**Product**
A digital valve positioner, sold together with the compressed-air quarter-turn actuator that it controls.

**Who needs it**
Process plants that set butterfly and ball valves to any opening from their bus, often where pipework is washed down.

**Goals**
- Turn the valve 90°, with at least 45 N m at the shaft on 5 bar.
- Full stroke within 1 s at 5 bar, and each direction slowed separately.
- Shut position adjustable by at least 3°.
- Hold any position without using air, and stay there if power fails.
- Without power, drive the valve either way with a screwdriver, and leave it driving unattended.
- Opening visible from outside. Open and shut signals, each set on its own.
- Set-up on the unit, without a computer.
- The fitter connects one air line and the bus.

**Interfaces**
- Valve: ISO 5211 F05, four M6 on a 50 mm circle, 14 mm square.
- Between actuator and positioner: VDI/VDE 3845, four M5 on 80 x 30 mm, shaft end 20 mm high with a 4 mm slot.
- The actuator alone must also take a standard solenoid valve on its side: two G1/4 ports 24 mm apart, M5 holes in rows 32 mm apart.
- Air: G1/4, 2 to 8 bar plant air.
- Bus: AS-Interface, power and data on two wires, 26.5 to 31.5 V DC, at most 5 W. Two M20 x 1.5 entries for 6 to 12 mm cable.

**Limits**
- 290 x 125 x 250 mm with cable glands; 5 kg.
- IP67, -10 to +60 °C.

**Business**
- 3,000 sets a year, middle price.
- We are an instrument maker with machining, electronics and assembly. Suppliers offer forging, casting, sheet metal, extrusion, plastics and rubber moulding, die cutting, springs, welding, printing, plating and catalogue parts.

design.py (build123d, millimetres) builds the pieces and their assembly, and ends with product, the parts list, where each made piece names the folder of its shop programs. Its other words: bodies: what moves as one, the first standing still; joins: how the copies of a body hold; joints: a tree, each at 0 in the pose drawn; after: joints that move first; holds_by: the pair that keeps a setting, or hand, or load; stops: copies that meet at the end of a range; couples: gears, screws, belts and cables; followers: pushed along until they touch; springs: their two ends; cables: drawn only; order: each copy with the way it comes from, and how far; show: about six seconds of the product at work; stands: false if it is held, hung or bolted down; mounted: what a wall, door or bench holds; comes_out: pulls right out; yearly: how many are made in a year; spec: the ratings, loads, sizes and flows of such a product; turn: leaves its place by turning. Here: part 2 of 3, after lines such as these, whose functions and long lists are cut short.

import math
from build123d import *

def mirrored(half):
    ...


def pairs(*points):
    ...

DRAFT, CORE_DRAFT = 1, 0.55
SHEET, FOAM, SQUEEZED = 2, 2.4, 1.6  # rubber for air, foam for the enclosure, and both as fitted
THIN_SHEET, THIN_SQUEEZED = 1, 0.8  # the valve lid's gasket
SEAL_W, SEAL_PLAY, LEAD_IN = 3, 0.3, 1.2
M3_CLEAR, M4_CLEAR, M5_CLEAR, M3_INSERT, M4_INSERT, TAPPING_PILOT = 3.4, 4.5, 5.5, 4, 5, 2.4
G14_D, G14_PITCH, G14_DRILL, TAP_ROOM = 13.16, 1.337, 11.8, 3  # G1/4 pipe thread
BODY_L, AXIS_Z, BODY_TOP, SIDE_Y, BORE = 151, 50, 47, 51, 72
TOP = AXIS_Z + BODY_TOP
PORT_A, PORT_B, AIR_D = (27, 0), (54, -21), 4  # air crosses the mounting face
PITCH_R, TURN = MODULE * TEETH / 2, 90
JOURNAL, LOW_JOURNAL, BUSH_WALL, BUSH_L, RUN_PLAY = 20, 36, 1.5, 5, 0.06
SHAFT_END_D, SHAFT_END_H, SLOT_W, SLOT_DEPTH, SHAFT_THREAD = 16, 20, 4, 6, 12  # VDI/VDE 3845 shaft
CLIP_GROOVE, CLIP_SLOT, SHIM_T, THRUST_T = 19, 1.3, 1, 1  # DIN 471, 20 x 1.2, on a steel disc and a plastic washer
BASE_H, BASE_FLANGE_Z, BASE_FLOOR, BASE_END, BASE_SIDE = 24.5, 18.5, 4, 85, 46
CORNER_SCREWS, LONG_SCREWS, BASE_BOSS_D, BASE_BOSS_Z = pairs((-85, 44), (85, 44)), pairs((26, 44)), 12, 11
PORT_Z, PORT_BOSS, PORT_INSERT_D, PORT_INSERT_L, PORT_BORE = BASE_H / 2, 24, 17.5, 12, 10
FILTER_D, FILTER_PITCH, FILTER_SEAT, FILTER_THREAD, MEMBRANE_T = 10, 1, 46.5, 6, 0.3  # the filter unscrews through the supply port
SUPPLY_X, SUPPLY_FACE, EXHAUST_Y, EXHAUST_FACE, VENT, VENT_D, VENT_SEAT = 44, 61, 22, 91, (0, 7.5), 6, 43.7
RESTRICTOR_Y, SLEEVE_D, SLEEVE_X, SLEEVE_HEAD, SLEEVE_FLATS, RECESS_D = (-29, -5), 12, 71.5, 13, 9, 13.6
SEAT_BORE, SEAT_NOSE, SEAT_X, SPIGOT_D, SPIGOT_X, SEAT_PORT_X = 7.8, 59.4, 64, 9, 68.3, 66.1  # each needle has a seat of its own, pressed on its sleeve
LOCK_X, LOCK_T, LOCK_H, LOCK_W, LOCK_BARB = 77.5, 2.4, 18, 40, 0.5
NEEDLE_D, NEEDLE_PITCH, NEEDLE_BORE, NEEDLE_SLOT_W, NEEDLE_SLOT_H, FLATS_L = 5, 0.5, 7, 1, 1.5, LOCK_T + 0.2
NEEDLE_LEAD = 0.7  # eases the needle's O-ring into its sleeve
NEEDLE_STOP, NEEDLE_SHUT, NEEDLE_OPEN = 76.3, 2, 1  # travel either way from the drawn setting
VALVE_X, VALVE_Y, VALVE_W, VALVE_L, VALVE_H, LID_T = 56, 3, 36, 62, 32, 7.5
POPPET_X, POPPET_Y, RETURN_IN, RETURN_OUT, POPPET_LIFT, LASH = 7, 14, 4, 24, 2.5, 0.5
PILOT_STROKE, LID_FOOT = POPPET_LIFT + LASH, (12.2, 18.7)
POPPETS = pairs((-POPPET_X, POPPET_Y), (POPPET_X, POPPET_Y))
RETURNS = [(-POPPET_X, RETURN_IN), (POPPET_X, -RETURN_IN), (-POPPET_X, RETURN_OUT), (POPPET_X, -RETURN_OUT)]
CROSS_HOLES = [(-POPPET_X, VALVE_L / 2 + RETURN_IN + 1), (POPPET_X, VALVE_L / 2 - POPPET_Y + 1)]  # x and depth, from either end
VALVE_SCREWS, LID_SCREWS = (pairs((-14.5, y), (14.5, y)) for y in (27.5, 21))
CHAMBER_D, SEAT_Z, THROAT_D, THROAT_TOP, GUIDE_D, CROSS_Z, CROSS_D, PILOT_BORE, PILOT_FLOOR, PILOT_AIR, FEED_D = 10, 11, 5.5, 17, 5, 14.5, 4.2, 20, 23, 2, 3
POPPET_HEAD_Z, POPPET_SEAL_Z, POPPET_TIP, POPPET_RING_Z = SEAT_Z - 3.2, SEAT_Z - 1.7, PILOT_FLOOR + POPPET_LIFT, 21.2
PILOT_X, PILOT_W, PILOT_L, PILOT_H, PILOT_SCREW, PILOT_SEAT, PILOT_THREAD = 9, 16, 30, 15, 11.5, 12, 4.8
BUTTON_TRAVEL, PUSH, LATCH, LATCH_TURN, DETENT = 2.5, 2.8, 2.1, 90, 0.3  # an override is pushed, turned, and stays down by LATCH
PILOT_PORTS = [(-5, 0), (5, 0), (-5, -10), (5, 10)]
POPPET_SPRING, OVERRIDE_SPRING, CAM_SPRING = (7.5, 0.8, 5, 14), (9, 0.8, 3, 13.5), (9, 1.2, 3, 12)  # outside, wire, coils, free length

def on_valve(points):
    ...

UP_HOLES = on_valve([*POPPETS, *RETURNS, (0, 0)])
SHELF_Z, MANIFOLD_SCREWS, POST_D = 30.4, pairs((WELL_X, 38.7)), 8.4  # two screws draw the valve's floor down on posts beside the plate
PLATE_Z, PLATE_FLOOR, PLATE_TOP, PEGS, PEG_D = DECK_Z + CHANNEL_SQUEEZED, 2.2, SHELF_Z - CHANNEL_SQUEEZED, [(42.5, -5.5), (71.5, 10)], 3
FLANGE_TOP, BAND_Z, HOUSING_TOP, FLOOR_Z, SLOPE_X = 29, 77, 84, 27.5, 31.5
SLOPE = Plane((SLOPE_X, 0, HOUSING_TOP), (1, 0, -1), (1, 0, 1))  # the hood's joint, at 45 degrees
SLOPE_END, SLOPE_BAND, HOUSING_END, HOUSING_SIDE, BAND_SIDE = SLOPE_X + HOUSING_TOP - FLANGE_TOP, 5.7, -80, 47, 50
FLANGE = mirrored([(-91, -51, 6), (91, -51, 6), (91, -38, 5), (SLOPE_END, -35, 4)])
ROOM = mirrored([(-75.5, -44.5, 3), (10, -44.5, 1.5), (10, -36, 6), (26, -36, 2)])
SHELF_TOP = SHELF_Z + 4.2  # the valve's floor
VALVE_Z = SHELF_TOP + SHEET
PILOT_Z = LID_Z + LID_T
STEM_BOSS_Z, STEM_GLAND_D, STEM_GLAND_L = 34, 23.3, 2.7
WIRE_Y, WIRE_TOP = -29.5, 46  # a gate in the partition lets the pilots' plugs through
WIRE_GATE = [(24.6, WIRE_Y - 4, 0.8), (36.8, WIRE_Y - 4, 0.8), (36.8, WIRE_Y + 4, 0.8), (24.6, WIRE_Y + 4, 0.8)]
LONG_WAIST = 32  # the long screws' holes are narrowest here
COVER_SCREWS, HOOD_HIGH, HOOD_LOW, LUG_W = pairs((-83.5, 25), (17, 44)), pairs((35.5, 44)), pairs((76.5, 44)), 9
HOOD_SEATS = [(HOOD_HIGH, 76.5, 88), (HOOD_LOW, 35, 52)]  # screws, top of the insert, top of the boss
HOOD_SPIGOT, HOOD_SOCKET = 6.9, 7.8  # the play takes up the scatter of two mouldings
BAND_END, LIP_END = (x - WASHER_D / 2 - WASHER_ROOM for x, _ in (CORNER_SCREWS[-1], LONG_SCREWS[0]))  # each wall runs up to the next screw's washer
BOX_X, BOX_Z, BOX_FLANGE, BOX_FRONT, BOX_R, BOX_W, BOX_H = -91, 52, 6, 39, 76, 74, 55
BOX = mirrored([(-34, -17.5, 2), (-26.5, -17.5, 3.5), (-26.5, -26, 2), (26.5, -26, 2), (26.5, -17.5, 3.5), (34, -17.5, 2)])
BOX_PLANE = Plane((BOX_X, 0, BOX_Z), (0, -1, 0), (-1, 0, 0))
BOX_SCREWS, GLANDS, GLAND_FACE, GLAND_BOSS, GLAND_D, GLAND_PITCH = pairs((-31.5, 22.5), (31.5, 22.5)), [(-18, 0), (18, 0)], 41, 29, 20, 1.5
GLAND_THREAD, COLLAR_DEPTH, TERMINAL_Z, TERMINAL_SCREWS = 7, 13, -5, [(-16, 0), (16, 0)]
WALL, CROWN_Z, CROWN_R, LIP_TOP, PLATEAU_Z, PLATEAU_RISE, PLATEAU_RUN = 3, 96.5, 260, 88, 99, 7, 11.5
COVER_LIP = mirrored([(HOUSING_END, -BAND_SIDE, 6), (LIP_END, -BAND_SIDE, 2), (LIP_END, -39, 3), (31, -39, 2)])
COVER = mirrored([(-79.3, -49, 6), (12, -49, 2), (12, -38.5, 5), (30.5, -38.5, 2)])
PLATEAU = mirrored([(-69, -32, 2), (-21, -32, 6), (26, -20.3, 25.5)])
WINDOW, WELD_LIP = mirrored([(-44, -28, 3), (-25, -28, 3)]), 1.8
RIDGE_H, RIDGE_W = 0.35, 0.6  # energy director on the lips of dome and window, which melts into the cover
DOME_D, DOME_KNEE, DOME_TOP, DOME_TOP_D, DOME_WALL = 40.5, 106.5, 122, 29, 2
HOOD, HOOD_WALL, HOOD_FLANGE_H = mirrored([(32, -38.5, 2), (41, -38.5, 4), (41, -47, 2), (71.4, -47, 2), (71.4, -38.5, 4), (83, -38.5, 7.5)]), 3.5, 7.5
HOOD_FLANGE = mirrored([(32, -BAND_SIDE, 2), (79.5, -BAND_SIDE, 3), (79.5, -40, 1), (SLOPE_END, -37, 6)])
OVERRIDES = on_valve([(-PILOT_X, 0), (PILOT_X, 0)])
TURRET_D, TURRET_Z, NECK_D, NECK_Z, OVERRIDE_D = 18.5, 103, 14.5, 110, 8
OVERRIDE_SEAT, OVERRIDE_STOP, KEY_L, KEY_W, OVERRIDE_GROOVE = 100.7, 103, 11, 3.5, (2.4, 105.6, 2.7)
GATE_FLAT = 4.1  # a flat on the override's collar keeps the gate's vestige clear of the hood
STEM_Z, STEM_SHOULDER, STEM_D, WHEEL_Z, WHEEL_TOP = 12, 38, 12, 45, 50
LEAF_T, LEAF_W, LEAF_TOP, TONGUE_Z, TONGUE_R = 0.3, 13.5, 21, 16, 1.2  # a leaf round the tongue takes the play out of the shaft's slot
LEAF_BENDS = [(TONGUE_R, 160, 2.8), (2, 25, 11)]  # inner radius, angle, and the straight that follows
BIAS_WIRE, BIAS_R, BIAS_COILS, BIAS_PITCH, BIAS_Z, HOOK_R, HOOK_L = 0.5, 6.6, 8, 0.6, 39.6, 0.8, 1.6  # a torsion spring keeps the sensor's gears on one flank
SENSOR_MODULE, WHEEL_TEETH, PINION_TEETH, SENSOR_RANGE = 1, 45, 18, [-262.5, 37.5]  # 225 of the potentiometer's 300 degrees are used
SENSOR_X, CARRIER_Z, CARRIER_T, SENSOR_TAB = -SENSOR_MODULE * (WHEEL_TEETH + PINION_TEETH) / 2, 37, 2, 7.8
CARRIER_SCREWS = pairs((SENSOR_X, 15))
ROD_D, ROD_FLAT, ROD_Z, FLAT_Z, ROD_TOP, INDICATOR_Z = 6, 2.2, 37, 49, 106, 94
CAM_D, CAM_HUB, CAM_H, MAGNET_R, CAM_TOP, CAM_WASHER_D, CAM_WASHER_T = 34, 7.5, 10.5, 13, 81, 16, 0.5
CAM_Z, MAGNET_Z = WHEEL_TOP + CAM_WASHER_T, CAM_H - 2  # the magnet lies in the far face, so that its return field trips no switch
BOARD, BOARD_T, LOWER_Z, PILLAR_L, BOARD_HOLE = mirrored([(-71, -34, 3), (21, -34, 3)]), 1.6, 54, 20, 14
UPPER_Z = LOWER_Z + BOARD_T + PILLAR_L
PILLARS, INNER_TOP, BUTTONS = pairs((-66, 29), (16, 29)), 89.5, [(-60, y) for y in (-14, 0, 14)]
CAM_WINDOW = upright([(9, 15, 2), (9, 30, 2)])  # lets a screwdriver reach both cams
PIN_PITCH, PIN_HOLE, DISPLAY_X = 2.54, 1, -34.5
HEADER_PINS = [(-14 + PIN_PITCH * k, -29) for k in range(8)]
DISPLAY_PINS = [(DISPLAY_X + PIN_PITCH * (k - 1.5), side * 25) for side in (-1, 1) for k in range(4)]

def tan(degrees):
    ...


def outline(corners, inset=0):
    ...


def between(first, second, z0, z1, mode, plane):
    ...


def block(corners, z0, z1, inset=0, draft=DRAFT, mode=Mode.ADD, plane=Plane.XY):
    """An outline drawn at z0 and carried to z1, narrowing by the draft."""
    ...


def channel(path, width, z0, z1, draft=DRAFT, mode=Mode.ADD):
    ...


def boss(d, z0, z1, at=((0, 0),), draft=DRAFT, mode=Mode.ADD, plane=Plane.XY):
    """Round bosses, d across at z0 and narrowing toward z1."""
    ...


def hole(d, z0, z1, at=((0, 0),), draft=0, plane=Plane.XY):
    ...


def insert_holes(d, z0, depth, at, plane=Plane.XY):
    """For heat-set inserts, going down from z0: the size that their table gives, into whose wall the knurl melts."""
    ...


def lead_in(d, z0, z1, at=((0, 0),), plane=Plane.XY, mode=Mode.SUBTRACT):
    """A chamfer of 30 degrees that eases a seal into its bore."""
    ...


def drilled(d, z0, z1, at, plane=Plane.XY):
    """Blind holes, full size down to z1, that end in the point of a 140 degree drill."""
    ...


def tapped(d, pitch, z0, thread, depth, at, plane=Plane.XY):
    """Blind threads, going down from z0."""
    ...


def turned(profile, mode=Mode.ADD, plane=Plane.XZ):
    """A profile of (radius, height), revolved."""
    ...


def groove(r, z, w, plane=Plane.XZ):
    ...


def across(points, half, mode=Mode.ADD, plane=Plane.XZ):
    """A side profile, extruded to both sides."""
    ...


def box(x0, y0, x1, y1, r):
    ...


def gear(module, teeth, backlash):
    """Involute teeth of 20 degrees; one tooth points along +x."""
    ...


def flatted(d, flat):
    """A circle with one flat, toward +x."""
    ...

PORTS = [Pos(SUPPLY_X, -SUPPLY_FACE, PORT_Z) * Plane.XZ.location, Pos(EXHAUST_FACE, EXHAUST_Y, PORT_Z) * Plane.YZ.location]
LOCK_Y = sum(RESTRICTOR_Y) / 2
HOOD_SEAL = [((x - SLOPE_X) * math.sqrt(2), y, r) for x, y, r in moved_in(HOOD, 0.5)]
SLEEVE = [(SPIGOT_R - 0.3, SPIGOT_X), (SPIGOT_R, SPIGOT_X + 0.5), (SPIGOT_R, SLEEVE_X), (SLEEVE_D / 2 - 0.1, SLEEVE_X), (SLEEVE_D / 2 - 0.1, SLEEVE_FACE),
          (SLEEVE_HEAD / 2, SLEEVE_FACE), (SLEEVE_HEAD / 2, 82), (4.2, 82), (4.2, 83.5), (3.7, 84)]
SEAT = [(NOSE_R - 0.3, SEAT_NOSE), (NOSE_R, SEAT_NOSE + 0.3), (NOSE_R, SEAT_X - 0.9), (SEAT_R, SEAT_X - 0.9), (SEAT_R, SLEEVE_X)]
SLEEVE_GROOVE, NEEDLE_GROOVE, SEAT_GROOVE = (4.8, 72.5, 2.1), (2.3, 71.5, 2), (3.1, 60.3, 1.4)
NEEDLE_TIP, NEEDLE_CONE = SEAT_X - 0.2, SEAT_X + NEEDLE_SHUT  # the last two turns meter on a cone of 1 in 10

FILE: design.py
NEEDLE = [(1, NEEDLE_TIP), (AIR_D / 2 - 0.1, NEEDLE_CONE - 1), (AIR_D / 2 + 0.1, NEEDLE_CONE + 1), (AIR_D / 2 + 0.1, 69), (NEEDLE_BORE / 2 - 0.05, 70.5), (NEEDLE_BORE / 2 - 0.05, NEEDLE_STOP - NEEDLE_OPEN),
          (2, NEEDLE_STOP - NEEDLE_OPEN), (2, 77.3), (2.5, 77.8), (2.5, 86), (2, 86.5)]

def make_restrictor_seat():
    with BuildPart() as seat:
        turned([(AIR_D / 2, SEAT_NOSE), *SEAT, (SPIGOT_D / 2, SLEEVE_X), (SPIGOT_D / 2, SEAT_X), (AIR_D / 2, SEAT_X)])
        groove(*SEAT_GROOVE)
        hole(AIR_D, -SLEEVE_D, SLEEVE_D, [(0, SEAT_PORT_X)], plane=Plane.XZ)
    return seat.part


def make_restrictor_sleeve():
    with BuildPart() as sleeve:
        turned([(NEEDLE_BORE / 2, SPIGOT_X), *SLEEVE, (NEEDLE_D / 2, SLEEVE[-1][1]), (NEEDLE_D / 2, NEEDLE_STOP), (NEEDLE_BORE / 2, NEEDLE_STOP)])
        groove(*SLEEVE_GROOVE)
        lead_in(NEEDLE_BORE, SPIGOT_X, SPIGOT_X + NEEDLE_LEAD)
        with Locations(*[(side * (SLEEVE_FLATS / 2 + 2), 0, LOCK_X + LOCK_T / 2) for side in (-1, 1)]):
            Box(4, SLEEVE_D, FLATS_L, mode=Mode.SUBTRACT)  # flats for the locking plate
    return sleeve.part


def make_restrictor_needle():
    with BuildPart() as needle:
        turned([(0, NEEDLE_TIP), *NEEDLE, (0, NEEDLE[-1][1])])
        groove(*NEEDLE_GROOVE)
        with Locations((0, 0, NEEDLE[-1][1])):
            Box(NEEDLE_BORE, NEEDLE_SLOT_W, 2 * NEEDLE_SLOT_H, mode=Mode.SUBTRACT)
    return needle.part


def make_locking_plate():
    """Two forks that hold the sleeves by their flats; a barb on each outer prong snaps over its sleeve."""
    with BuildPart() as plate:
        with BuildSketch(Plane.YZ.offset(LOCK_X)):
            add(outline(box(LOCK_Y - LOCK_W / 2, 0.1, LOCK_Y + LOCK_W / 2, LOCK_H, 1)))
            add([outline(box(y - SLEEVE_FLATS / 2 - 0.1, PORT_Z - SLEEVE_D / 2 - 0.1, y + SLEEVE_FLATS / 2 + 0.1, BASE_H, 1)) for y in RESTRICTOR_Y], mode=Mode.SUBTRACT)
            for y, side in zip(RESTRICTOR_Y, (-1, 1)):
                root, tip = y + side * (SLEEVE_FLATS / 2 + 0.1), y + side * (SLEEVE_FLATS / 2 - LOCK_BARB)
                Polygon(*[(root, LOCK_H), (tip, LOCK_H - 1), (tip, LOCK_H - 1.4), (root, LOCK_H - 1.4)][::side], align=None)
        extrude(amount=LOCK_T)
    return plate.part


# Positioner: enclosure
def side_profile(drop):
    """The housing from the side, less a band along its top and its slope."""
    knee = SLOPE_X + drop - drop * math.sqrt(2)
    return [(HOUSING_END - 1, FLANGE_TOP), (SLOPE_END - drop * math.sqrt(2), FLANGE_TOP), (knee, HOUSING_TOP - drop), (HOUSING_END - 1, HOUSING_TOP - drop)]

def make_housing():
    with BuildPart() as band:
        block(mirrored([(HOUSING_END, -BAND_SIDE, 6), (BAND_END, -BAND_SIDE, 1), (BAND_END, -38.5, 1), (SLOPE_END + 1, -35.5, 1)]), FLANGE_TOP, HOUSING_TOP, 0, CORE_DRAFT)
        split(bisect_by=SLOPE, keep=Keep.BOTTOM)
        across(side_profile(SLOPE_BAND), BAND_SIDE + 1, Mode.SUBTRACT)
    with BuildPart() as housing:
        block(mirrored([(HOUSING_END, -HOUSING_SIDE, 8), (79, -HOUSING_SIDE, 2)]), FLANGE_TOP, HOUSING_TOP, -0.5, CORE_DRAFT)
        split(bisect_by=SLOPE, keep=Keep.BOTTOM)
        add(band.part)
        block(FLANGE, BASE_H, FLANGE_TOP)
        x = LONG_SCREWS[0][0]
        for side in (-1, 1):  # ribs round the long screws
            across([(x - 5, side * 46), (x - 3.5, side * 49), (x + 2.5, side * 49), (x + 4, side * 46)], (BAND_Z + 1 - FLANGE_TOP) / 2, plane=Plane.XY.offset((BAND_Z + 1 + FLANGE_TOP) / 2))
        boss(10.5, BAND_Z + 2, 72.5, COVER_SCREWS[2:], 0)
        boss(9, 74, 59, HOOD_HIGH, 0)
        w, top = BOX_W / 2, BOX_Z + BOX_H / 2  # collar for the cable box
        across([(-w - 0.3, BASE_H), (w + 0.3, BASE_H), (w - 0.3, top), (-w + 0.3, top)], 6, plane=Plane.YZ.offset(BOX_X + 6))
        for x, y in COVER_SCREWS[:2]:
            channel([(x, y), (HOUSING_END + 2, y)], LUG_W, BOX_Z + BOX_H / 2 - 1, HOUSING_TOP)
        # Rooms and cored pockets
        block(ROOM, HOUSING_TOP, FLOOR_Z, -0.2, CORE_DRAFT, Mode.SUBTRACT)
        block(HOOD, HOUSING_TOP, SHELF_TOP, HOOD_WALL - 0.6, CORE_DRAFT, Mode.SUBTRACT)
        block([(x + 1.3 * (x > 80), y, r) for x, y, r in HOOD], BASE_H, SHELF_Z, HOOD_WALL + 0.3, mode=Mode.SUBTRACT)
        channel(pairs((31, 37.3)), 5.6, BASE_H, 79, CORE_DRAFT, Mode.SUBTRACT)
        for side in (-1, 1):
            channel([(15, side * 41.6), (18.5, side * 40.4)], 5.8, BASE_H, 74, CORE_DRAFT, Mode.SUBTRACT)
            channel([(31.5, side * 36.5), (34.2, side * 41), (39.8, side * 42)], 5.2, BASE_H, 66.8, CORE_DRAFT, Mode.SUBTRACT)
            channel([(70.6, side * 42.8), (72.2, side * 39.2), (76.8, side * 37.6), (78.9, side * 33)], 3, BASE_H, 33.5, CORE_DRAFT, Mode.SUBTRACT)
            channel([(-86, side * 24.5), (-80.8, side * 24.5)], 5.5, BASE_H, BASE_H + 2, mode=Mode.SUBTRACT)
            channel([(-80, side * 36.8), (-80, side * 38)], 3.6, BASE_H, BASE_H + 2.2, mode=Mode.SUBTRACT)
            block(box(BOX_X + 2.5, BOX_Z - 17, HOUSING_END - 0.7, BOX_Z + 17, 1.5), side * (w + 1), side * (w - 3.2), draft=2, mode=Mode.SUBTRACT, plane=Plane.XZ)
        hole(3, 66, 71.5, pairs((40, 41.6)), DRAFT)
        hole(2.6, HOUSING_TOP, BAND_Z - 1, pairs((21.8, 40.7)), DRAFT)
        block(BOX, 0, -COLLAR_DEPTH, WALL - 0.4, CORE_DRAFT, Mode.SUBTRACT, BOX_PLANE)
        boss(6.5, -COLLAR_DEPTH, TERMINAL_Z, TERMINAL_SCREWS, plane=BOX_PLANE)
        hole(TAPPING_PILOT, TERMINAL_Z, TERMINAL_Z - 8.8, TERMINAL_SCREWS, CORE_DRAFT, BOX_PLANE)
        block(box(-6, 7, 6, 15, 2), -COLLAR_DEPTH, -COLLAR_DEPTH - 4, mode=Mode.SUBTRACT, plane=BOX_PLANE)
        insert_holes(M4_INSERT, 0, COLLAR_DEPTH, BOX_SCREWS, BOX_PLANE)
        # Stem bearing, posts and air ports
        boss(28.4, FLOOR_Z, STEM_BOSS_Z)
        hole(JOURNAL + 0.3, BASE_H, STEM_BOSS_Z)
        hole(STEM_GLAND_D, BASE_H, BASE_H + STEM_GLAND_L)
        hole(STEM_GLAND_D, STEM_BOSS_Z, STEM_BOSS_Z - STEM_GLAND_L)
        boss(8, LOWER_Z, FLOOR_Z, PILLARS, -DRAFT)
        insert_holes(M3_INSERT, LOWER_Z, 7, PILLARS)
        hole(4.6, BASE_H, LOWER_Z - 9.5, PILLARS, DRAFT)
        boss(6.5, CARRIER_Z, FLOOR_Z, CARRIER_SCREWS, -DRAFT)
        hole(TAPPING_PILOT, CARRIER_Z, FLOOR_Z, CARRIER_SCREWS, CORE_DRAFT)
        for d, ports in ((CHAMBER_D, POPPETS), (AIR_D, [*RETURNS, (0, 0)])):  # beads that squeeze the valve's gasket
            boss(d + 4.4, SHELF_TOP, VALVE_Z - SQUEEZED, on_valve(ports), 0)
        hole(CHAMBER_D + 1, SHELF_TOP, VALVE_Z, on_valve(POPPETS))
        hole(AIR_D, SHELF_Z, VALVE_Z, UP_HOLES)
        hole(PEG_D + 0.2, SHELF_Z, SHELF_TOP, PEGS)
        block(WIRE_GATE, BASE_H, WIRE_TOP, mode=Mode.SUBTRACT)
        boss(6.6, SHELF_TOP, VALVE_Z, on_valve(VALVE_SCREWS))
        insert_holes(M3_INSERT, VALVE_Z, 5.3, on_valve(VALVE_SCREWS))
        # Screw holes
        hole(M4_CLEAR, BASE_H, FLANGE_TOP, CORNER_SCREWS)
        hole(M4_CLEAR, SHELF_Z, SHELF_TOP, MANIFOLD_SCREWS)
        for end in (BASE_H, HOUSING_TOP):
            hole(M4_CLEAR, LONG_WAIST, end, LONG_SCREWS, -CORE_DRAFT)
        insert_holes(M4_INSERT, HOUSING_TOP, 7.5, COVER_SCREWS)
        for screws, seat, _ in HOOD_SEATS:
            hole(HOOD_SOCKET, seat, seat + 8, screws, -DRAFT)
            insert_holes(M4_INSERT, seat, 8.3, screws)
    return housing.part


def crown(z, mode=Mode.INTERSECT):
    """Cover and hood share one arched top."""
    boss(2 * CROWN_R, -100, 100, [(0, z - CROWN_R)], 0, mode, Plane.YZ)


def plateau(drop):
    between(outline(PLATEAU, drop / 3 - PLATEAU_RUN), outline(PLATEAU, drop / 3), PLATEAU_Z - PLATEAU_RISE - drop, PLATEAU_Z - drop, Mode.ADD, Plane.XY)


def cover_shape(corners, z, drop):
    with BuildPart() as shape:
        block(box(-90, -60, 40, 60, 1), z, PLATEAU_Z, draft=0)
        crown(CROWN_Z - drop)
        plateau(drop)
        block(corners, z, PLATEAU_Z + 1, draft=2, mode=Mode.INTERSECT)
    return shape.part


def make_top_cover():
    with BuildPart() as cover:
        add(cover_shape(COVER, LIP_TOP, 0))
        sides = [face for face in cover.faces() if abs(face.normal_at().Z) < 0.1]
        fillet([edge for edge in cover.edges() if sum(edge in face.edges() for face in sides) == 1 and edge.center().Z > LIP_TOP + 1], 1.2)
        block(COVER_LIP, HOUSING_TOP, LIP_TOP, draft=2)
        for x, y in COVER_SCREWS[:2]:
            channel([(x, y), (HOUSING_END + 2, y)], LUG_W, HOUSING_TOP, LIP_TOP)
        add(cover_shape(ROOM, HOUSING_TOP, WALL), mode=Mode.SUBTRACT)
        block(ROOM, HOUSING_TOP, HOUSING_TOP + SQUEEZED, -SEAL_W - SEAL_PLAY, 0, Mode.SUBTRACT)
        block(WINDOW, PLATEAU_Z - WALL, PLATEAU_Z, draft=0, mode=Mode.SUBTRACT)
        hole(DOME_D + 0.2, PLATEAU_Z - WALL, PLATEAU_Z)
        hole(M4_CLEAR, HOUSING_TOP, LIP_TOP, COVER_SCREWS)
    return cover.part


def make_window():
    with BuildPart() as window:
        ceiling = PLATEAU_Z - WALL
        block(WINDOW, ceiling, ceiling + RIDGE_H, -(WELD_LIP + RIDGE_W) / 2, 39)
        block(WINDOW, ceiling, ceiling + RIDGE_H, -(WELD_LIP - RIDGE_W) / 2, -39, Mode.SUBTRACT)
        block(WINDOW, ceiling, PLATEAU_Z, 0.1)
        block(WINDOW, ceiling, ceiling - 1.5, -WELD_LIP)
        block(WINDOW, ceiling - 1.5, PLATEAU_Z - 2.2, 2, mode=Mode.SUBTRACT)
    return window.part


def make_dome():
    with BuildPart() as dome:
        r, ceiling = DOME_D / 2, PLATEAU_Z - WALL
        with BuildSketch(Plane.XZ) as section:
            Polygon((0, DOME_TOP), (0, DOME_TOP - DOME_WALL), (DOME_TOP_D / 2 - 1.4, DOME_TOP - DOME_WALL), (r - DOME_WALL - 0.2, DOME_KNEE - 0.3), (r - DOME_WALL, ceiling - 1.5), (r + WELD_LIP, ceiling - 1.5),
                    (r + WELD_LIP, ceiling), (r, ceiling), (r - 0.2, DOME_KNEE), (DOME_TOP_D / 2, DOME_TOP), align=None)
            fillet([v for v in section.vertices() if v.X > 1 and v.Y > DOME_TOP - DOME_WALL - 0.1], 2)
        revolve(axis=Axis.Z)
        ridge = r + WELD_LIP / 2
        turned([(ridge - RIDGE_W / 2, ceiling), (ridge + RIDGE_W / 2, ceiling), (ridge, ceiling + RIDGE_H)])
    return dome.part


def make_valve_hood():
    with BuildPart() as room:
        block(HOOD, CROWN_Z, FLANGE_TOP, HOOD_WALL + 0.2, -CORE_DRAFT)
        crown(CROWN_Z - WALL)
    with BuildPart() as flange:
        block(HOOD_FLANGE, HOUSING_TOP + HOOD_FLANGE_H, FLANGE_TOP, 0.6, -CORE_DRAFT)
        split(bisect_by=SLOPE.offset(HOOD_FLANGE_H / math.sqrt(2)), keep=Keep.BOTTOM)
        split(bisect_by=Plane.XY.offset(LIP_TOP), keep=Keep.BOTTOM)
    with BuildPart() as hood:
        block(HOOD, CROWN_Z + 1, FLANGE_TOP, 0.2, -CORE_DRAFT)
        crown(CROWN_Z)
        fillet(hood.faces().sort_by(Axis.Z)[-1].edges(), 1.2)
        add(flange.part)
        boss(9.5, HOOD_SEATS[1][2], FLANGE_TOP, HOOD_LOW, -CORE_DRAFT)
        split(bisect_by=SLOPE, keep=Keep.TOP)
        hole(10, LIP_TOP, LIP_TOP + 4, HOOD_HIGH, -DRAFT)
        boss(7.2, LIP_TOP, 82, HOOD_HIGH, -CORE_DRAFT)
        boss(TURRET_D, TURRET_Z, CROWN_Z - 2, OVERRIDES, -2)
        boss(NECK_D, TURRET_Z, NECK_Z, OVERRIDES, 2)
        fillet(hood.edges().group_by(Axis.Z)[-1], 0.8)
        add(room.part, mode=Mode.SUBTRACT)
        for way in (-SLOPE.z_dir, (0, 0, -1)):  # the gasket's seat
            extrude(SLOPE.offset(SQUEEZED) * outline(HOOD_SEAL, -SEAL_PLAY), 2 * SQUEEZED, way, mode=Mode.SUBTRACT)
        for screws, seat, top in HOOD_SEATS:
            boss(HOOD_SPIGOT, seat, seat + 9, screws, -CORE_DRAFT)  # spigots bear on the inserts
            hole(M4_CLEAR, seat, top, screws, -CORE_DRAFT)
        # The key rests in a deep slot, swings a quarter turn under a ledge between two stops, and latches in a shallow one
        ledge = OVERRIDE_STOP - LATCH - DETENT
        stops, long, short = ledge - 1, KEY_L / 2 + 0.3, KEY_W / 2 + 0.15
        hole(13.6, CROWN_Z - 4, stops, OVERRIDES, DRAFT)
        for x, y in OVERRIDES:
            block(box(x - long, y - short, x + long, y + short, 0.5), stops, OVERRIDE_STOP, draft=CORE_DRAFT, mode=Mode.SUBTRACT)
            block(box(x - short, y - long, x + short, y + long, 0.5), stops, ledge + DETENT, draft=CORE_DRAFT, mode=Mode.SUBTRACT)
            add([Solid.make_cylinder(long + 0.4, 1, Plane((x, y, stops), (0, side, 0), (0, 0, 1)), LATCH_TURN) for side in (-1, 1)], mode=Mode.SUBTRACT)
        hole(OVERRIDE_D + 1.4, stops, OVERRIDE_STOP, OVERRIDES, CORE_DRAFT)
        lead_in(OVERRIDE_D + 0.3, OVERRIDE_STOP, OVERRIDE_STOP + 0.7, OVERRIDES)
        hole(OVERRIDE_D + 0.4, ledge, NECK_Z, OVERRIDES, CORE_DRAFT)
    return hood.part


def override_moulding():
    with BuildPart() as plunger:
        foot, r = PILOT_Z + PILOT_H + PUSH, OVERRIDE_D / 2
        turned([(0, foot), (3.5, foot), (3.6, OVERRIDE_SEAT), (r + 0.5, OVERRIDE_SEAT), (r + 0.45, OVERRIDE_STOP), (r + 0.05, OVERRIDE_STOP), (r - 0.05, NECK_Z), (0, NECK_Z)])
        block(box(-KEY_L / 2, -KEY_W / 2, KEY_L / 2, KEY_W / 2, 0.6), OVERRIDE_SEAT, OVERRIDE_STOP)
        block(box(-r, GATE_FLAT, r, OVERRIDE_D, 0.5), OVERRIDE_SEAT, OVERRIDE_STOP, draft=0, mode=Mode.SUBTRACT)
        hole(4, foot, OVERRIDE_STOP + 1, draft=DRAFT)
        with Locations((0, 0, NECK_Z)):
            Box(1.2, 6, 2.4, mode=Mode.SUBTRACT)
            Box(6, 1.2, 2.4, mode=Mode.SUBTRACT)
    return plunger.part


def make_override():
    """Pushed with a screwdriver; a quarter turn latches it down. The groove is turned, so that no flash crosses the O-ring."""
    with BuildPart() as plunger:
        add(override_moulding())
        groove(*OVERRIDE_GROOVE)
    return plunger.part


def box_shape(wall):
    with BuildPart() as shape:
        block(BOX, 0, GLAND_FACE, wall)
        boss(2 * (BOX_R - wall), -BOX_H, BOX_H, [(0, BOX_FRONT - BOX_R)], 0, Mode.INTERSECT, Plane.XZ)
    return shape.part


def make_cable_box():
    with BuildPart() as cable_box:
        add(box_shape(0))
        fillet(cable_box.faces().sort_by(Axis.Z)[-1].edges(), 1.2)
        boss(GLAND_BOSS, GLAND_FACE, 27, GLANDS, -DRAFT)
        block(box(-BOX_W / 2, -BOX_H / 2, BOX_W / 2, BOX_H / 2, 3), 0, BOX_FLANGE)
        add(box_shape(WALL), mode=Mode.SUBTRACT)
        block(BOX, 0, SQUEEZED, -SEAL_PLAY, 0, Mode.SUBTRACT)
        boss(GLAND_D + 4.4, GLAND_FACE, GLAND_FACE - GLAND_THREAD, GLANDS)
        hole(GLAND_D + 4.6, 26, GLAND_FACE - GLAND_THREAD, GLANDS, DRAFT)
        hole(GLAND_D, GLAND_FACE, 26, GLANDS)  # tapped M20 x 1.5
        hole(M4_CLEAR, 0, BOX_FLANGE, BOX_SCREWS, -DRAFT)
    return cable_box.part


# Directional valve, about its own middle
VALVE = box(-VALVE_W / 2, -VALVE_L / 2, VALVE_W / 2, VALVE_L / 2, 0.5)
PILOT_CENTRES, PILOT_HOLES = pairs((0, POPPET_Y)), pairs((-PILOT_X, PILOT_SCREW), (PILOT_X, PILOT_SCREW))
VALVE_END = Plane.XZ.offset(VALVE_L / 2)
VALVE_THREAD, VALVE_DRILL, PLUG_THREAD, RETURN_DEPTH, VENT_Z, VENT_DEPTH = 9, 11, 6.2, CROSS_Z + 1, PILOT_FLOOR + 0.3, 9
GUIDE_LEAD_IN = 0.4  # eases the poppet's ring from the throat into the guide


def make_valve_body():
    with BuildPart() as body:
        Box(VALVE_W, VALVE_L, VALVE_H, align=(Align.CENTER, Align.CENTER, Align.MIN))
        hole(CHAMBER_D, 0, SEAT_Z, POPPETS)
        drilled(THROAT_D, 0, THROAT_TOP, POPPETS)  # wider than the guide, so that the poppet's ring passes the cross hole freely
        hole(GUIDE_D, 0, PILOT_FLOOR, POPPETS)
        lead_in(GUIDE_D, THROAT_TOP, THROAT_TOP + GUIDE_LEAD_IN, POPPETS)
        hole(PILOT_BORE, VALVE_H, PILOT_FLOOR, PILOT_CENTRES)
        lead_in(PILOT_BORE, VALVE_H, VALVE_H - LEAD_IN, PILOT_CENTRES)
        hole(FEED_D, 0, VALVE_H)
        drilled(AIR_D, 0, RETURN_DEPTH, RETURNS)
        for end in (VALVE_END, Plane(Rot(0, 0, 180) * VALVE_END.location)):
            for x, depth in CROSS_HOLES:
                drilled(CROSS_D, 0, -depth, [(x, CROSS_Z)], end)
                hole(5, 0, -PLUG_THREAD, [(x, CROSS_Z)], plane=end)
            drilled(PILOT_AIR, 0, -VENT_DEPTH, [(0, VENT_Z)], end)  # vents the room under the piston
        hole(M3_CLEAR, 0, VALVE_H, VALVE_SCREWS)
        tapped(3, 0.5, VALVE_H, VALVE_THREAD, VALVE_DRILL, LID_SCREWS)
    return body.part


def corners_beyond(x, y, height, mode):
    with Locations(*[(a, b, -height / 2) for a, b in pairs(*[(side * (VALVE_W / 2 + x) / 2, (VALVE_L / 2 + y) / 2) for side in (-1, 1)])]):
        Box(VALVE_W / 2 - x, VALVE_L / 2 - y, height, mode=mode)


def make_valve_lid():
    """Its four feet stand on the body and set the gasket's squeeze."""
    with BuildPart() as lid:
        Box(VALVE_W, VALVE_L, LID_T, align=(Align.CENTER, Align.CENTER, Align.MIN))
        corners_beyond(*LID_FOOT, THIN_SQUEEZED, Mode.ADD)
        hole(M3_CLEAR, -THIN_SQUEEZED, LID_T, VALVE_SCREWS + LID_SCREWS)
        hole(PILOT_AIR, 0, LID_T, PILOT_PORTS)
        tapped(2.5, 0.45, LID_T, PILOT_THREAD, PILOT_THREAD + 1, PILOT_HOLES)
    return lid.part

def make_lid_gasket():
    with BuildPart() as gasket:
        block(VALVE, 0, THIN_SHEET, draft=0)
        hole(16, 0, THIN_SHEET, PILOT_CENTRES)
        channel(PILOT_PORTS[:2], FEED_D, 0, THIN_SHEET, 0, Mode.SUBTRACT)
        with Locations((0, 0, THIN_SHEET)):
            corners_beyond(LID_FOOT[0] - SEAL_PLAY, LID_FOOT[1] - SEAL_PLAY, THIN_SHEET, Mode.SUBTRACT)
    return gasket.part


def make_valve_gasket():
    with BuildPart() as gasket:
        block(VALVE, 0, SHEET, draft=0)
        hole(CHAMBER_D, 0, SHEET, POPPETS)
        hole(AIR_D, 0, SHEET, RETURNS)
        hole(FEED_D, 0, SHEET)
        for x, y in VALVE_SCREWS:
            channel([(x, y), (x * 1.2, y * 1.1)], 7, 0, SHEET, 0, Mode.SUBTRACT)
    return gasket.part


POPPET_R, POPPET_HEAD_R, GRIP_R = (GUIDE_D - RUN_PLAY) / 2, 4, POPPET_SPRING[0] / 2 - POPPET_SPRING[1] + 0.03
POPPET = [(GRIP_R - 0.4, POPPET_HEAD_Z - 1.6), (GRIP_R, POPPET_HEAD_Z - 1.2), (GRIP_R, POPPET_HEAD_Z), (POPPET_HEAD_R, POPPET_HEAD_Z), (POPPET_HEAD_R, POPPET_SEAL_Z), (POPPET_R, POPPET_SEAL_Z), (POPPET_R, SEAT_Z + 0.3),
          (1.2, SEAT_Z + 1.7), (1.2, 18), (POPPET_R, 19.3), (POPPET_R, POPPET_TIP - 0.5), (POPPET_R - 0.5, POPPET_TIP)]
POPPET_GROOVE = (1.65, POPPET_RING_Z - 0.7, 1.4)


def make_poppet():
    """The spring's end coil grips its spigot."""
    with BuildPart() as poppet:
        turned([(0, POPPET[0][1]), *POPPET, (0, POPPET_TIP)])
        groove(*POPPET_GROOVE)
    return poppet.part


def make_poppet_seal():
    """Vulcanised onto the poppet's head; the seat flattens its bead."""
    with BuildPart() as seal:
        turned([(POPPET_R, POPPET_SEAL_Z), (POPPET_HEAD_R, POPPET_SEAL_Z), (POPPET_HEAD_R, SEAT_Z - 0.4), (3.55, SEAT_Z + 0.3), (3.1, SEAT_Z + 0.3), (POPPET_R, SEAT_Z - 0.4)])
    return seal.part


PILOT_PISTON_R, PILOT_PISTON_Z = PILOT_BORE / 2 - 0.15, POPPET_TIP + LASH
PILOT_GROOVE = (7, PILOT_PISTON_Z + 1.2, 3)
PILOT_CROWN, PILOT_PIP_R, PILOT_PIP_Z = VALVE_H - 0.6, 2, VALVE_H + THIN_SQUEEZED  # the pip rests on the lid and lets the air onto the crown
PILOT_RIM = [(PILOT_PISTON_R - 0.3, PILOT_PISTON_Z), (PILOT_PISTON_R, PILOT_PISTON_Z + 0.3), (PILOT_PISTON_R, PILOT_CROWN)]


def make_pilot_piston():
    """Turned from rod, so that rim and groove carry no gate or flash."""
    with BuildPart() as piston:
        turned([(0, PILOT_PISTON_Z), *PILOT_RIM, (PILOT_PIP_R, PILOT_CROWN), (PILOT_PIP_R, PILOT_PIP_Z), (0, PILOT_PIP_Z)])
        groove(*PILOT_GROOVE)
    return piston.part


# Indicator, and its feedback drive
STEM_CLIP_Z = STEM_BOSS_Z + SHIM_T


def make_stem():
    with BuildPart() as stem:
        r, flange, inner, collar = JOURNAL / 2, BASE_H - 0.2, SHAFT_END_D / 2 + 0.2, STEM_CLIP_Z + CLIP_SLOT
        turned([(0, ROD_Z - 2.5), (7, ROD_Z - 2.5), (7.3, SHAFT_END_H + 1), (inner, SHAFT_END_H + 1), (inner + 0.2, STEM_Z), (r + 0.6, STEM_Z), (r + 0.8, flange - 2), (14, flange - 2), (14, flange),
                (r + 0.02, flange), (r - 0.12, STEM_CLIP_Z - 0.6), (r - 0.35, STEM_CLIP_Z), (r - 0.35, collar), (r - 0.14, collar),
                (r - 0.15, STEM_SHOULDER - LEAD_IN), (r - 0.55, STEM_SHOULDER), (0, STEM_SHOULDER)])  # lead-ins at the shoulder and at the groove's idle flank pass the O-rings
        groove(CLIP_GROOVE / 2, STEM_CLIP_Z, CLIP_SLOT)
        y, root = TONGUE_R + LEAF_T - SLOT_W / 2, ROD_Z - 2  # the tongue, with its leaf, enters the VDI/VDE 3845 slot
        w = TONGUE_R + (root - TONGUE_Z) * tan(CORE_DRAFT)
        across([(y - TONGUE_R, TONGUE_Z), (y + TONGUE_R, TONGUE_Z), (y + w, root), (y - w, root)], inner + 0.5, plane=Plane.YZ)
        boss(2 * TONGUE_R, -inner - 0.5, inner + 0.5, [(y, TONGUE_Z)], 0, plane=Plane.YZ)
        boss(STEM_D, STEM_SHOULDER, WHEEL_TOP - 0.3, draft=CORE_DRAFT)
        hole(ROD_D - 0.04, WHEEL_TOP, ROD_Z)  # for the cam shaft's knurl: a short straight seat under a tapered lead
        hole(ROD_D + 0.28, WHEEL_TOP, ROD_Z + 4, draft=DRAFT)
    return stem.part


def make_tongue_spring():
    """Clips round the tongue. Its knee presses one wall of the slot, and so holds the short leg flat on the other."""
    with BuildPart() as leaf:
        with BuildSketch(Plane.YZ):
            with BuildLine():
                leg = Line(*[((LEAF_T - SLOT_W) / 2, z) for z in (LEAF_TOP, TONGUE_Z)])
                for radius, angle, length in LEAF_BENDS:
                    bend = JernArc(leg @ 1, leg % 1, radius + LEAF_T / 2, angle)
                    leg = Line(bend @ 1, bend @ 1 + (bend % 1) * length)
            trace(line_width=LEAF_T)
        extrude(amount=LEAF_W / 2, both=True)
    return leaf.part


BIAS_TOP = BIAS_Z + BIAS_COILS * BIAS_PITCH
HOOKS = [(-HOOK_R, BIAS_R, BIAS_Z - HOOK_R - HOOK_L), (HOOK_R, BIAS_R, BIAS_TOP + HOOK_R + HOOK_L)]  # their tips, in the carrier and in the pinion
HOOK_X = HOOK_R + BIAS_WIRE / 2  # each bears on one side of its hole


def make_sensor_spring():
    with BuildPart() as spring:
        boss(2 * BIAS_R + BIAS_WIRE, BIAS_Z - BIAS_WIRE / 2, BIAS_TOP + BIAS_WIRE / 2, draft=0)
        hole(2 * BIAS_R - BIAS_WIRE, BIAS_Z - 1, BIAS_TOP + 1)
        for (x, y, tip), z in zip(HOOKS, (BIAS_Z, BIAS_TOP)):
            boss(BIAS_WIRE - 0.02, z, tip, [(x, y)], 0)
    return spring.part


def make_sensor_wheel():
    """A slip clutch: the cam spring clamps it between the stem's shoulder and a keyed washer, so the sensor sets itself against its own end stops."""
    with BuildPart() as wheel:
        extrude(Plane.XY.offset(WHEEL_Z) * gear(SENSOR_MODULE, WHEEL_TEETH, 0.12), WHEEL_TOP - 1 - WHEEL_Z)
        turned([(8.7, WHEEL_Z), (18.5, WHEEL_Z), (18.4, WHEEL_Z + 1.5), (8.8, WHEEL_Z + 1.5)], Mode.SUBTRACT)
        boss(17.4, WHEEL_Z + 2, STEM_SHOULDER)
        boss(17.4, WHEEL_Z + 2, WHEEL_TOP)
        hole(STEM_D + 0.2, STEM_SHOULDER, WHEEL_TOP, draft=CORE_DRAFT)
    return wheel.part


def make_sensor_pinion():
    with BuildPart() as pinion:
        extrude(Plane.XY.offset(WHEEL_Z) * gear(SENSOR_MODULE, PINION_TEETH, 0.12), WHEEL_TOP - WHEEL_Z)
        extrude(flatted(5.94, 1.47), WHEEL_TOP, mode=Mode.SUBTRACT)  # a light push fit; the flat drives it
        boss(10, WHEEL_TOP, LOWER_Z - 0.6)  # under the board, this collar keeps it on its shaft
        hole(6.4, WHEEL_TOP, LOWER_Z)
        hole(2 * BIAS_WIRE, WHEEL_Z, WHEEL_Z + 2.5, [(HOOK_X, BIAS_R)])
    return pinion.part


def make_sensor_carrier():
    with BuildPart() as carrier:
        block(box(SENSOR_X - 8, -20, SENSOR_X + 8, 20, 5), CARRIER_Z, CARRIER_Z + CARRIER_T)
        hole(7.3, CARRIER_Z, WHEEL_Z, [(SENSOR_X, 0)])
        hole(3, CARRIER_Z, WHEEL_Z, [(SENSOR_X, -SENSOR_TAB)])
        hole(3.2, CARRIER_Z, WHEEL_Z, CARRIER_SCREWS)
        hole(2 * BIAS_WIRE, CARRIER_Z, WHEEL_Z, [(SENSOR_X - HOOK_X, BIAS_R)])
    return carrier.part


ROD_GROOVE, ROD_CHAMFER = (2.5, CAM_TOP, 0.8), 0.5  # DIN 6799, 5


def make_cam_shaft():
    """Knurled into the stem; its flat keys the washers and the indicator."""
    with BuildPart() as shaft:
        boss(ROD_D, ROD_Z, ROD_TOP, draft=0)
        chamfer(shaft.edges().filter_by(GeomType.CIRCLE), ROD_CHAMFER)
        groove(*ROD_GROOVE)
        across([(ROD_FLAT, FLAT_Z), (ROD_D, FLAT_Z), (ROD_D, ROD_TOP), (ROD_FLAT, ROD_TOP)], ROD_D, Mode.SUBTRACT)
    return shaft.part


def make_cam_washer():
    """Keyed to the shaft, so that neither cam drags the other or the wheel along."""
    with BuildPart() as washer:
        boss(CAM_WASHER_D, 0, CAM_WASHER_T, draft=0)
        extrude(flatted(ROD_D + 0.1, ROD_FLAT + 0.05), CAM_WASHER_T, mode=Mode.SUBTRACT)
    return washer.part


def make_cam():
    """A notched wheel, set with a screwdriver, whose magnet trips the switch on the nearest board."""
    with BuildPart() as cam:
        with BuildSketch(Plane.XY.offset(CAM_HUB)):
            Circle(CAM_D / 2)
            with PolarLocations(CAM_D / 2 + 2, 8, 22.5):
                Circle(3.5, mode=Mode.SUBTRACT)
        extrude(amount=CAM_H - CAM_HUB)
        boss(12.4, CAM_HUB, 0)
        hole(ROD_D + 0.3, 0, CAM_H, draft=-CORE_DRAFT)
        hole(4.05, CAM_H, MAGNET_Z, [(MAGNET_R, 0)])
    return cam.part


def make_indicator():
    """Pushed by hand onto the shaft's flat; only the last 3 mm grip."""
    with BuildPart() as indicator:
        r, top, wall = DOME_D / 2 - DOME_WALL - 1, DOME_TOP - DOME_WALL - 1.2, 2
        outside = lambda less: [(0, INDICATOR_Z), (r - less, INDICATOR_Z), (r - 0.3 - less, DOME_KNEE - less / 6), (12.3 - less * 0.7, top - less), (0, top - less)]
        turned(outside(0))
        with BuildPart(mode=Mode.SUBTRACT):  # the mark that the opening is read by
            across([(-3.3, INDICATOR_Z), (3.3, INDICATOR_Z), (3.6, top), (-3.6, top)], r + 1, plane=Plane.YZ)
            turned(outside(0.5), Mode.SUBTRACT)
        turned(outside(wall), Mode.SUBTRACT)
        boss(10, INDICATOR_Z, top - 1, draft=-DRAFT)
        extrude(Plane.XY.offset(INDICATOR_Z) * flatted(ROD_D + 0.32, ROD_FLAT + 0.16), ROD_TOP - INDICATOR_Z - 3, taper=DRAFT, mode=Mode.SUBTRACT)
        extrude(Plane.XY.offset(INDICATOR_Z) * flatted(ROD_D - 0.02, ROD_FLAT - 0.01), ROD_TOP - INDICATOR_Z, mode=Mode.SUBTRACT)
        hole(4, ROD_TOP, top - wall, draft=DRAFT)
    return indicator.part


# Boards and inner cover
def board(pins):
    with BuildPart() as plate:
        block(BOARD, 0, BOARD_T, draft=0)
        hole(BOARD_HOLE, 0, BOARD_T)
        hole(3.2, 0, BOARD_T, PILLARS)
        hole(PIN_HOLE, 0, BOARD_T, pins)
    return plate.part


def make_lower_board():
    return board(HEADER_PINS)


def make_upper_board():
    with BuildPart() as plate:
        add(board(HEADER_PINS + DISPLAY_PINS))
        block(CAM_WINDOW, 0, BOARD_T, draft=0, mode=Mode.SUBTRACT)
    return plate.part


TERMINAL_BOARD = box(-21, -13, 21, 14, 2)


def make_connection_board():
    with BuildPart() as plate:
        block(TERMINAL_BOARD, 0, BOARD_T, draft=0)
        hole(3.2, 0, BOARD_T, TERMINAL_SCREWS)
    return plate.part


def make_inner_cover():
    with BuildPart() as cover:
        foot = UPPER_Z + BOARD_T
        block(BOARD, foot + 2, INNER_TOP, -1)
        block(BOARD, foot + 2, INNER_TOP - 2, 1, mode=Mode.SUBTRACT)
        boss(10.6, INNER_TOP, foot, PILLARS, 4)
        hole(6.4, foot + 2, INNER_TOP, PILLARS, -DRAFT)
        hole(M3_CLEAR, foot, foot + 2, PILLARS)
        block(WINDOW, INNER_TOP - 2, INNER_TOP, 1, 0, Mode.SUBTRACT)
        block(CAM_WINDOW, INNER_TOP - 2, INNER_TOP, 0, 0, Mode.SUBTRACT)
        for x, y in BUTTONS:
            block(box(x - 4.3, y - 3.8, x + 4.3, y + 3.8, 0.6), INNER_TOP - 2, INNER_TOP, draft=0, mode=Mode.SUBTRACT)
        hole(ROD_D + 2, INNER_TOP - 2, INNER_TOP)
    return cover.part


# Bought parts
def hexagon(flats, z0, z1, mode=Mode.ADD):
    with BuildSketch(Plane.XY.offset(z0)) as shape:
        RegularPolygon(flats / 2, 6, major_radius=False)
    extrude(shape.sketch, z1 - z0, mode=mode)


def chamfered_hexagon(flats, z0, z1):
    with BuildPart() as nut:
        r, c = flats * 0.58, flats * 0.05
        turned([(0, z0), (flats / 2 - 0.1, z0), (r, z0 + c), (r, z1 - c), (flats / 2 - 0.1, z1), (0, z1)])
        hexagon(flats, z0, z1, Mode.INTERSECT)
    return nut.part


def make_pan_screw(d, length, head, height):
    with BuildPart() as screw:
        boss(d, 0, -length, draft=0)
        boss(head, 0, height, draft=0)
        fillet(screw.edges().sort_by(Axis.Z)[-1], height * 0.55)
        with Locations((0, 0, height)):
            Box(d, d / 4, height, mode=Mode.SUBTRACT)
            Box(d / 4, d, height, mode=Mode.SUBTRACT)
    return screw.part


def make_socket_screw(d, length, head, height, key, edge=0.1):
    with BuildPart() as screw:
        boss(d, 0, -length, draft=0)
        turned([(0, 0), (head / 2, 0), (head / 2, height - edge * d), (head / 2 - edge * d, height), (0, height)])
        hexagon(key, height, height * 0.4, Mode.SUBTRACT)
    return screw.part


def make_set_screw(d, length):
    with BuildPart() as screw:
        turned([(0, -length), (0.4 * d, -length), (d / 2, 0.1 * d - length), (d / 2, 0), (0, 0)])
        hexagon(d / 2, 0, -0.39 * length, Mode.SUBTRACT)
    return screw.part


def make_ring(bore, outside, height):
    """Washers, bushes, inserts and coil springs."""
    with BuildPart() as ring:
        boss(outside, 0, height, draft=0)
        if bore:
            hole(bore, 0, height)
    return ring.part


def make_spring(spring, length):
    return make_ring(spring[0] - 2 * spring[1], spring[0], length)


def make_o_ring(bore, cord):
    with BuildPart() as ring:
        Torus((bore + cord) / 2, cord / 2)
    return ring.part


def make_top_bush():
    with BuildPart() as bush:
        add(make_ring(JOURNAL, JOURNAL + 2 * BUSH_WALL, BUSH_L))
        lead_in(JOURNAL, 0, 1)
    return bush.part


def make_u_cup():
    with BuildPart() as cup:
        inner, outer = PILOT_GROOVE[0], PILOT_BORE / 2
        turned([(inner, 0), (outer - 0.3, 0), (outer + 0.3, 2.6), (outer - 0.4, 2.6), (outer - 1.2, 1), (inner + 1.1, 1), (inner + 0.5, 2.6), (inner - 0.2, 2.6)])
    return cup.part


def make_inlet_filter():
    with BuildPart() as thimble:
        turned([(0, -16.5), (3.25, -16.5), (4, -4.5), (FILTER_D / 2, -4.5), (FILTER_D / 2, 0), (5.7, 0), (5.7, 2), (3, 2), (2.25, -15.5), (0, -15.5)])
        with Locations((0, 0, 2)):
            Box(G14_D, 1.2, 2.4, mode=Mode.SUBTRACT)
    return thimble.part


def make_thin_nut():
    with BuildPart() as nut:
        add(chamfered_hexagon(13, 0, 4))
        hole(8, 0, 4)
    return nut.part


def make_clip(groove_d, outside, thickness, gap):
    with BuildPart() as clip:
        add(make_ring(groove_d, outside, thickness))
        with Locations((-outside / 2, 0, 0)):
            Box(outside, gap, 4 * thickness, mode=Mode.SUBTRACT)
    return clip.part


def make_circlip():
    inner, width, lug, gap = CLIP_GROOVE / 2, 2.6, 4, 3.6
    with BuildPart() as ring:
        with BuildSketch() as flat:
            with Locations((0, 0.2 * width)):
                Circle(inner + 0.8 * width)
            with Locations(*[(side * (gap + lug) / 2, -0.6 * inner) for side in (-1, 1)]):
                Rectangle(lug, inner + lug, align=(Align.CENTER, Align.MAX))
            Circle(inner + lug, mode=Mode.INTERSECT)
            Circle(inner, mode=Mode.SUBTRACT)
            Rectangle(gap, inner + 2 * lug, align=(Align.CENTER, Align.MAX), mode=Mode.SUBTRACT)
            fillet(flat.vertices(), 0.15 * width)
            with Locations(*[(side * (gap + lug) / 2, -math.sqrt((inner + lug - 2) ** 2 - ((gap + lug) / 2) ** 2)) for side in (-1, 1)]):
                Circle(1, mode=Mode.SUBTRACT)
        extrude(amount=1.2)
    return ring.part


def make_pillar():
    with BuildPart() as pillar:
        add(chamfered_hexagon(5.5, 0, PILLAR_L), rotation=(0, 0, 30))
        turned([(0, -6), (1.2, -6), (1.5, -5.7), (1.5, -0.75), (1.175, -0.75), (1.175, 0), (0, 0)])
        hole(3, PILLAR_L, PILLAR_L - 6)
    return pillar.part


def make_port_plug():
    with BuildPart() as plug:
        turned([(0, -7), (G14_D / 2, -7), (G14_D / 2, 1.2), (8.3, 1.2), (8.3, 0), (9, 0), (9, 1.6), (7, 3), (5.5, 3), (5.3, 8), (0, 8)])
        with Locations((0, 0, 8)):
            Box(12, 1.6, 4, mode=Mode.SUBTRACT)
            Box(1.6, 12, 4, mode=Mode.SUBTRACT)
    return plug.part


def make_silencer():
    with BuildPart() as silencer:
        add(chamfered_hexagon(17, 0, 4.5), rotation=(0, 0, 30))
        boss(G14_D, 0, -7, draft=0)
        boss(16, 4.5, 6, draft=15)
        hole(8, -7, 6)
        hole(12.5, 6, 3.5)
    return silencer.part


def make_gland():
    with BuildPart() as gland:
        boss(GLAND_D, 0, -7, draft=0)
        add(chamfered_hexagon(24, 0, 5))
        boss(21, 5, 8, draft=0)
        add(chamfered_hexagon(23, 8, 18))
        turned([(0, 18), (11, 18), (10, 22), (7.5, 24), (0, 24)])
        hole(13, -7, 12)
        hole(12, 24, 23)
    return gland.part


def make_pilot_valve():
    with BuildPart() as pilot:
        block(box(-PILOT_W / 2, -PILOT_L / 2, PILOT_W / 2, PILOT_L / 2, 1), 0, PILOT_H, draft=0)
        hole(2.7, 0, PILOT_H, pairs((0, PILOT_SCREW)))
        hole(4.8, PILOT_SEAT, PILOT_H, pairs((0, PILOT_SCREW)))
        hole(6.1, PILOT_H, PILOT_H - 3 - BUTTON_TRAVEL)
        hole(1.5, 0, 3, [(PILOT_X + x, y) for x, y in PILOT_PORTS[::2]])
    return pilot.part


def make_sensor_body():
    with BuildPart() as body:
        boss(16.5, 0, -8.5, draft=0)
        boss(7, 0, 7, draft=0)
        with Locations((-6, 0, -2.6)):
            Box(13, 14, 1.4)
        with Locations(*[(-9, y, -3.55) for y in (-5, 0, 5)]):
            Box(17, 2.2, 0.5)
        with Locations((0, -SENSOR_TAB, 0.5)):
            Box(2.4, 0.9, 2)
        hole(6.1, 7, -1.5)
    return body.part


def make_sensor_shaft():
    with BuildPart() as shaft:
        boss(6, -1.4, WHEEL_Z - CARRIER_Z, draft=0)
        extrude(Plane.XY.offset(WHEEL_Z - CARRIER_Z) * flatted(6, 1.5), 7)
    return shaft.part


def make_sensor_nut():
    with BuildPart() as nut:
        hexagon(10, 0, 2.5)
        hole(7, 0, 2.5)
    return nut.part


def pins(at, z0, z1):
    with Locations(*[(x, y, (z0 + z1) / 2) for x, y in at]):
        Box(0.64, 0.64, z1 - z0)

def make_header():
    with BuildPart() as header:
        (x0, y), (x1, _) = HEADER_PINS[0], HEADER_PINS[-1]
        with Locations(((x0 + x1) / 2, y, 4.25)):
            Box(x1 - x0 + PIN_PITCH, PIN_PITCH, 8.5)
        with Locations(((x0 + x1) / 2, y, PILLAR_L - 1.25)):
            Box(x1 - x0 + PIN_PITCH, PIN_PITCH, 2.5)
        pins(HEADER_PINS, -3, PILLAR_L + 3)
    return header.part


def make_display():
    with BuildPart() as display:
        block(box(DISPLAY_X - 12, -28, DISPLAY_X + 12, 28, 1), 0, 10, draft=0)
        pins(DISPLAY_PINS, -3, 1)
    return display.part


# Places of the copies
UP, MIDDLE, FLIP, HALF_TURN = Pos(0, 0, TOP), Pos(0, 0, AXIS_Z), Rot(180, 0, 0), Rot(0, 0, 180)
ENDS = [MIDDLE, MIDDLE * HALF_TURN]
TO_X, TO_FRONT = Plane.YZ.location, Plane.XZ.location
ON_VALVE, ON_BOX = UP * Pos(VALVE_X, VALVE_Y, VALVE_Z), UP * BOX_PLANE.location
RESTRICTORS = [UP * Pos(0, y, PORT_Z) * TO_X for y in RESTRICTOR_Y]
PILOTS = [UP * Pos(*p, PILOT_Z) * Rot(0, 0, angle) for p, angle in zip(OVERRIDES, (0, 180))]
CAMS = [UP * Pos(0, 0, CAM_Z), UP * Pos(0, 0, CAM_TOP) * Rot(0, 0, TURN) * FLIP]
SUPPLY, EXHAUST = (UP * place for place in PORTS)
ON_VENT = UP * Pos(VENT[0], -VENT_SEAT, VENT[1]) * TO_FRONT
CAM_SPRING_Z = CAM_Z + CAM_H + CAM_WASHER_T
SPRING_L, OVERRIDE_SPRING_L, CAM_SPRING_L = POPPET_HEAD_Z + SHEET, OVERRIDE_SEAT - PILOT_Z - PILOT_H, CAM_TOP - CAM_H - CAM_WASHER_T - CAM_SPRING_Z


def middle(of_groove):
    return of_groove[1] + of_groove[2] / 2


def at(points, z, frame=UP):
    return [frame * Pos(*p, z) for p in points]


SHORT_SEATS = at(CORNER_SCREWS, FLANGE_TOP) + at(BOX_SCREWS, BOX_FLANGE, ON_BOX)
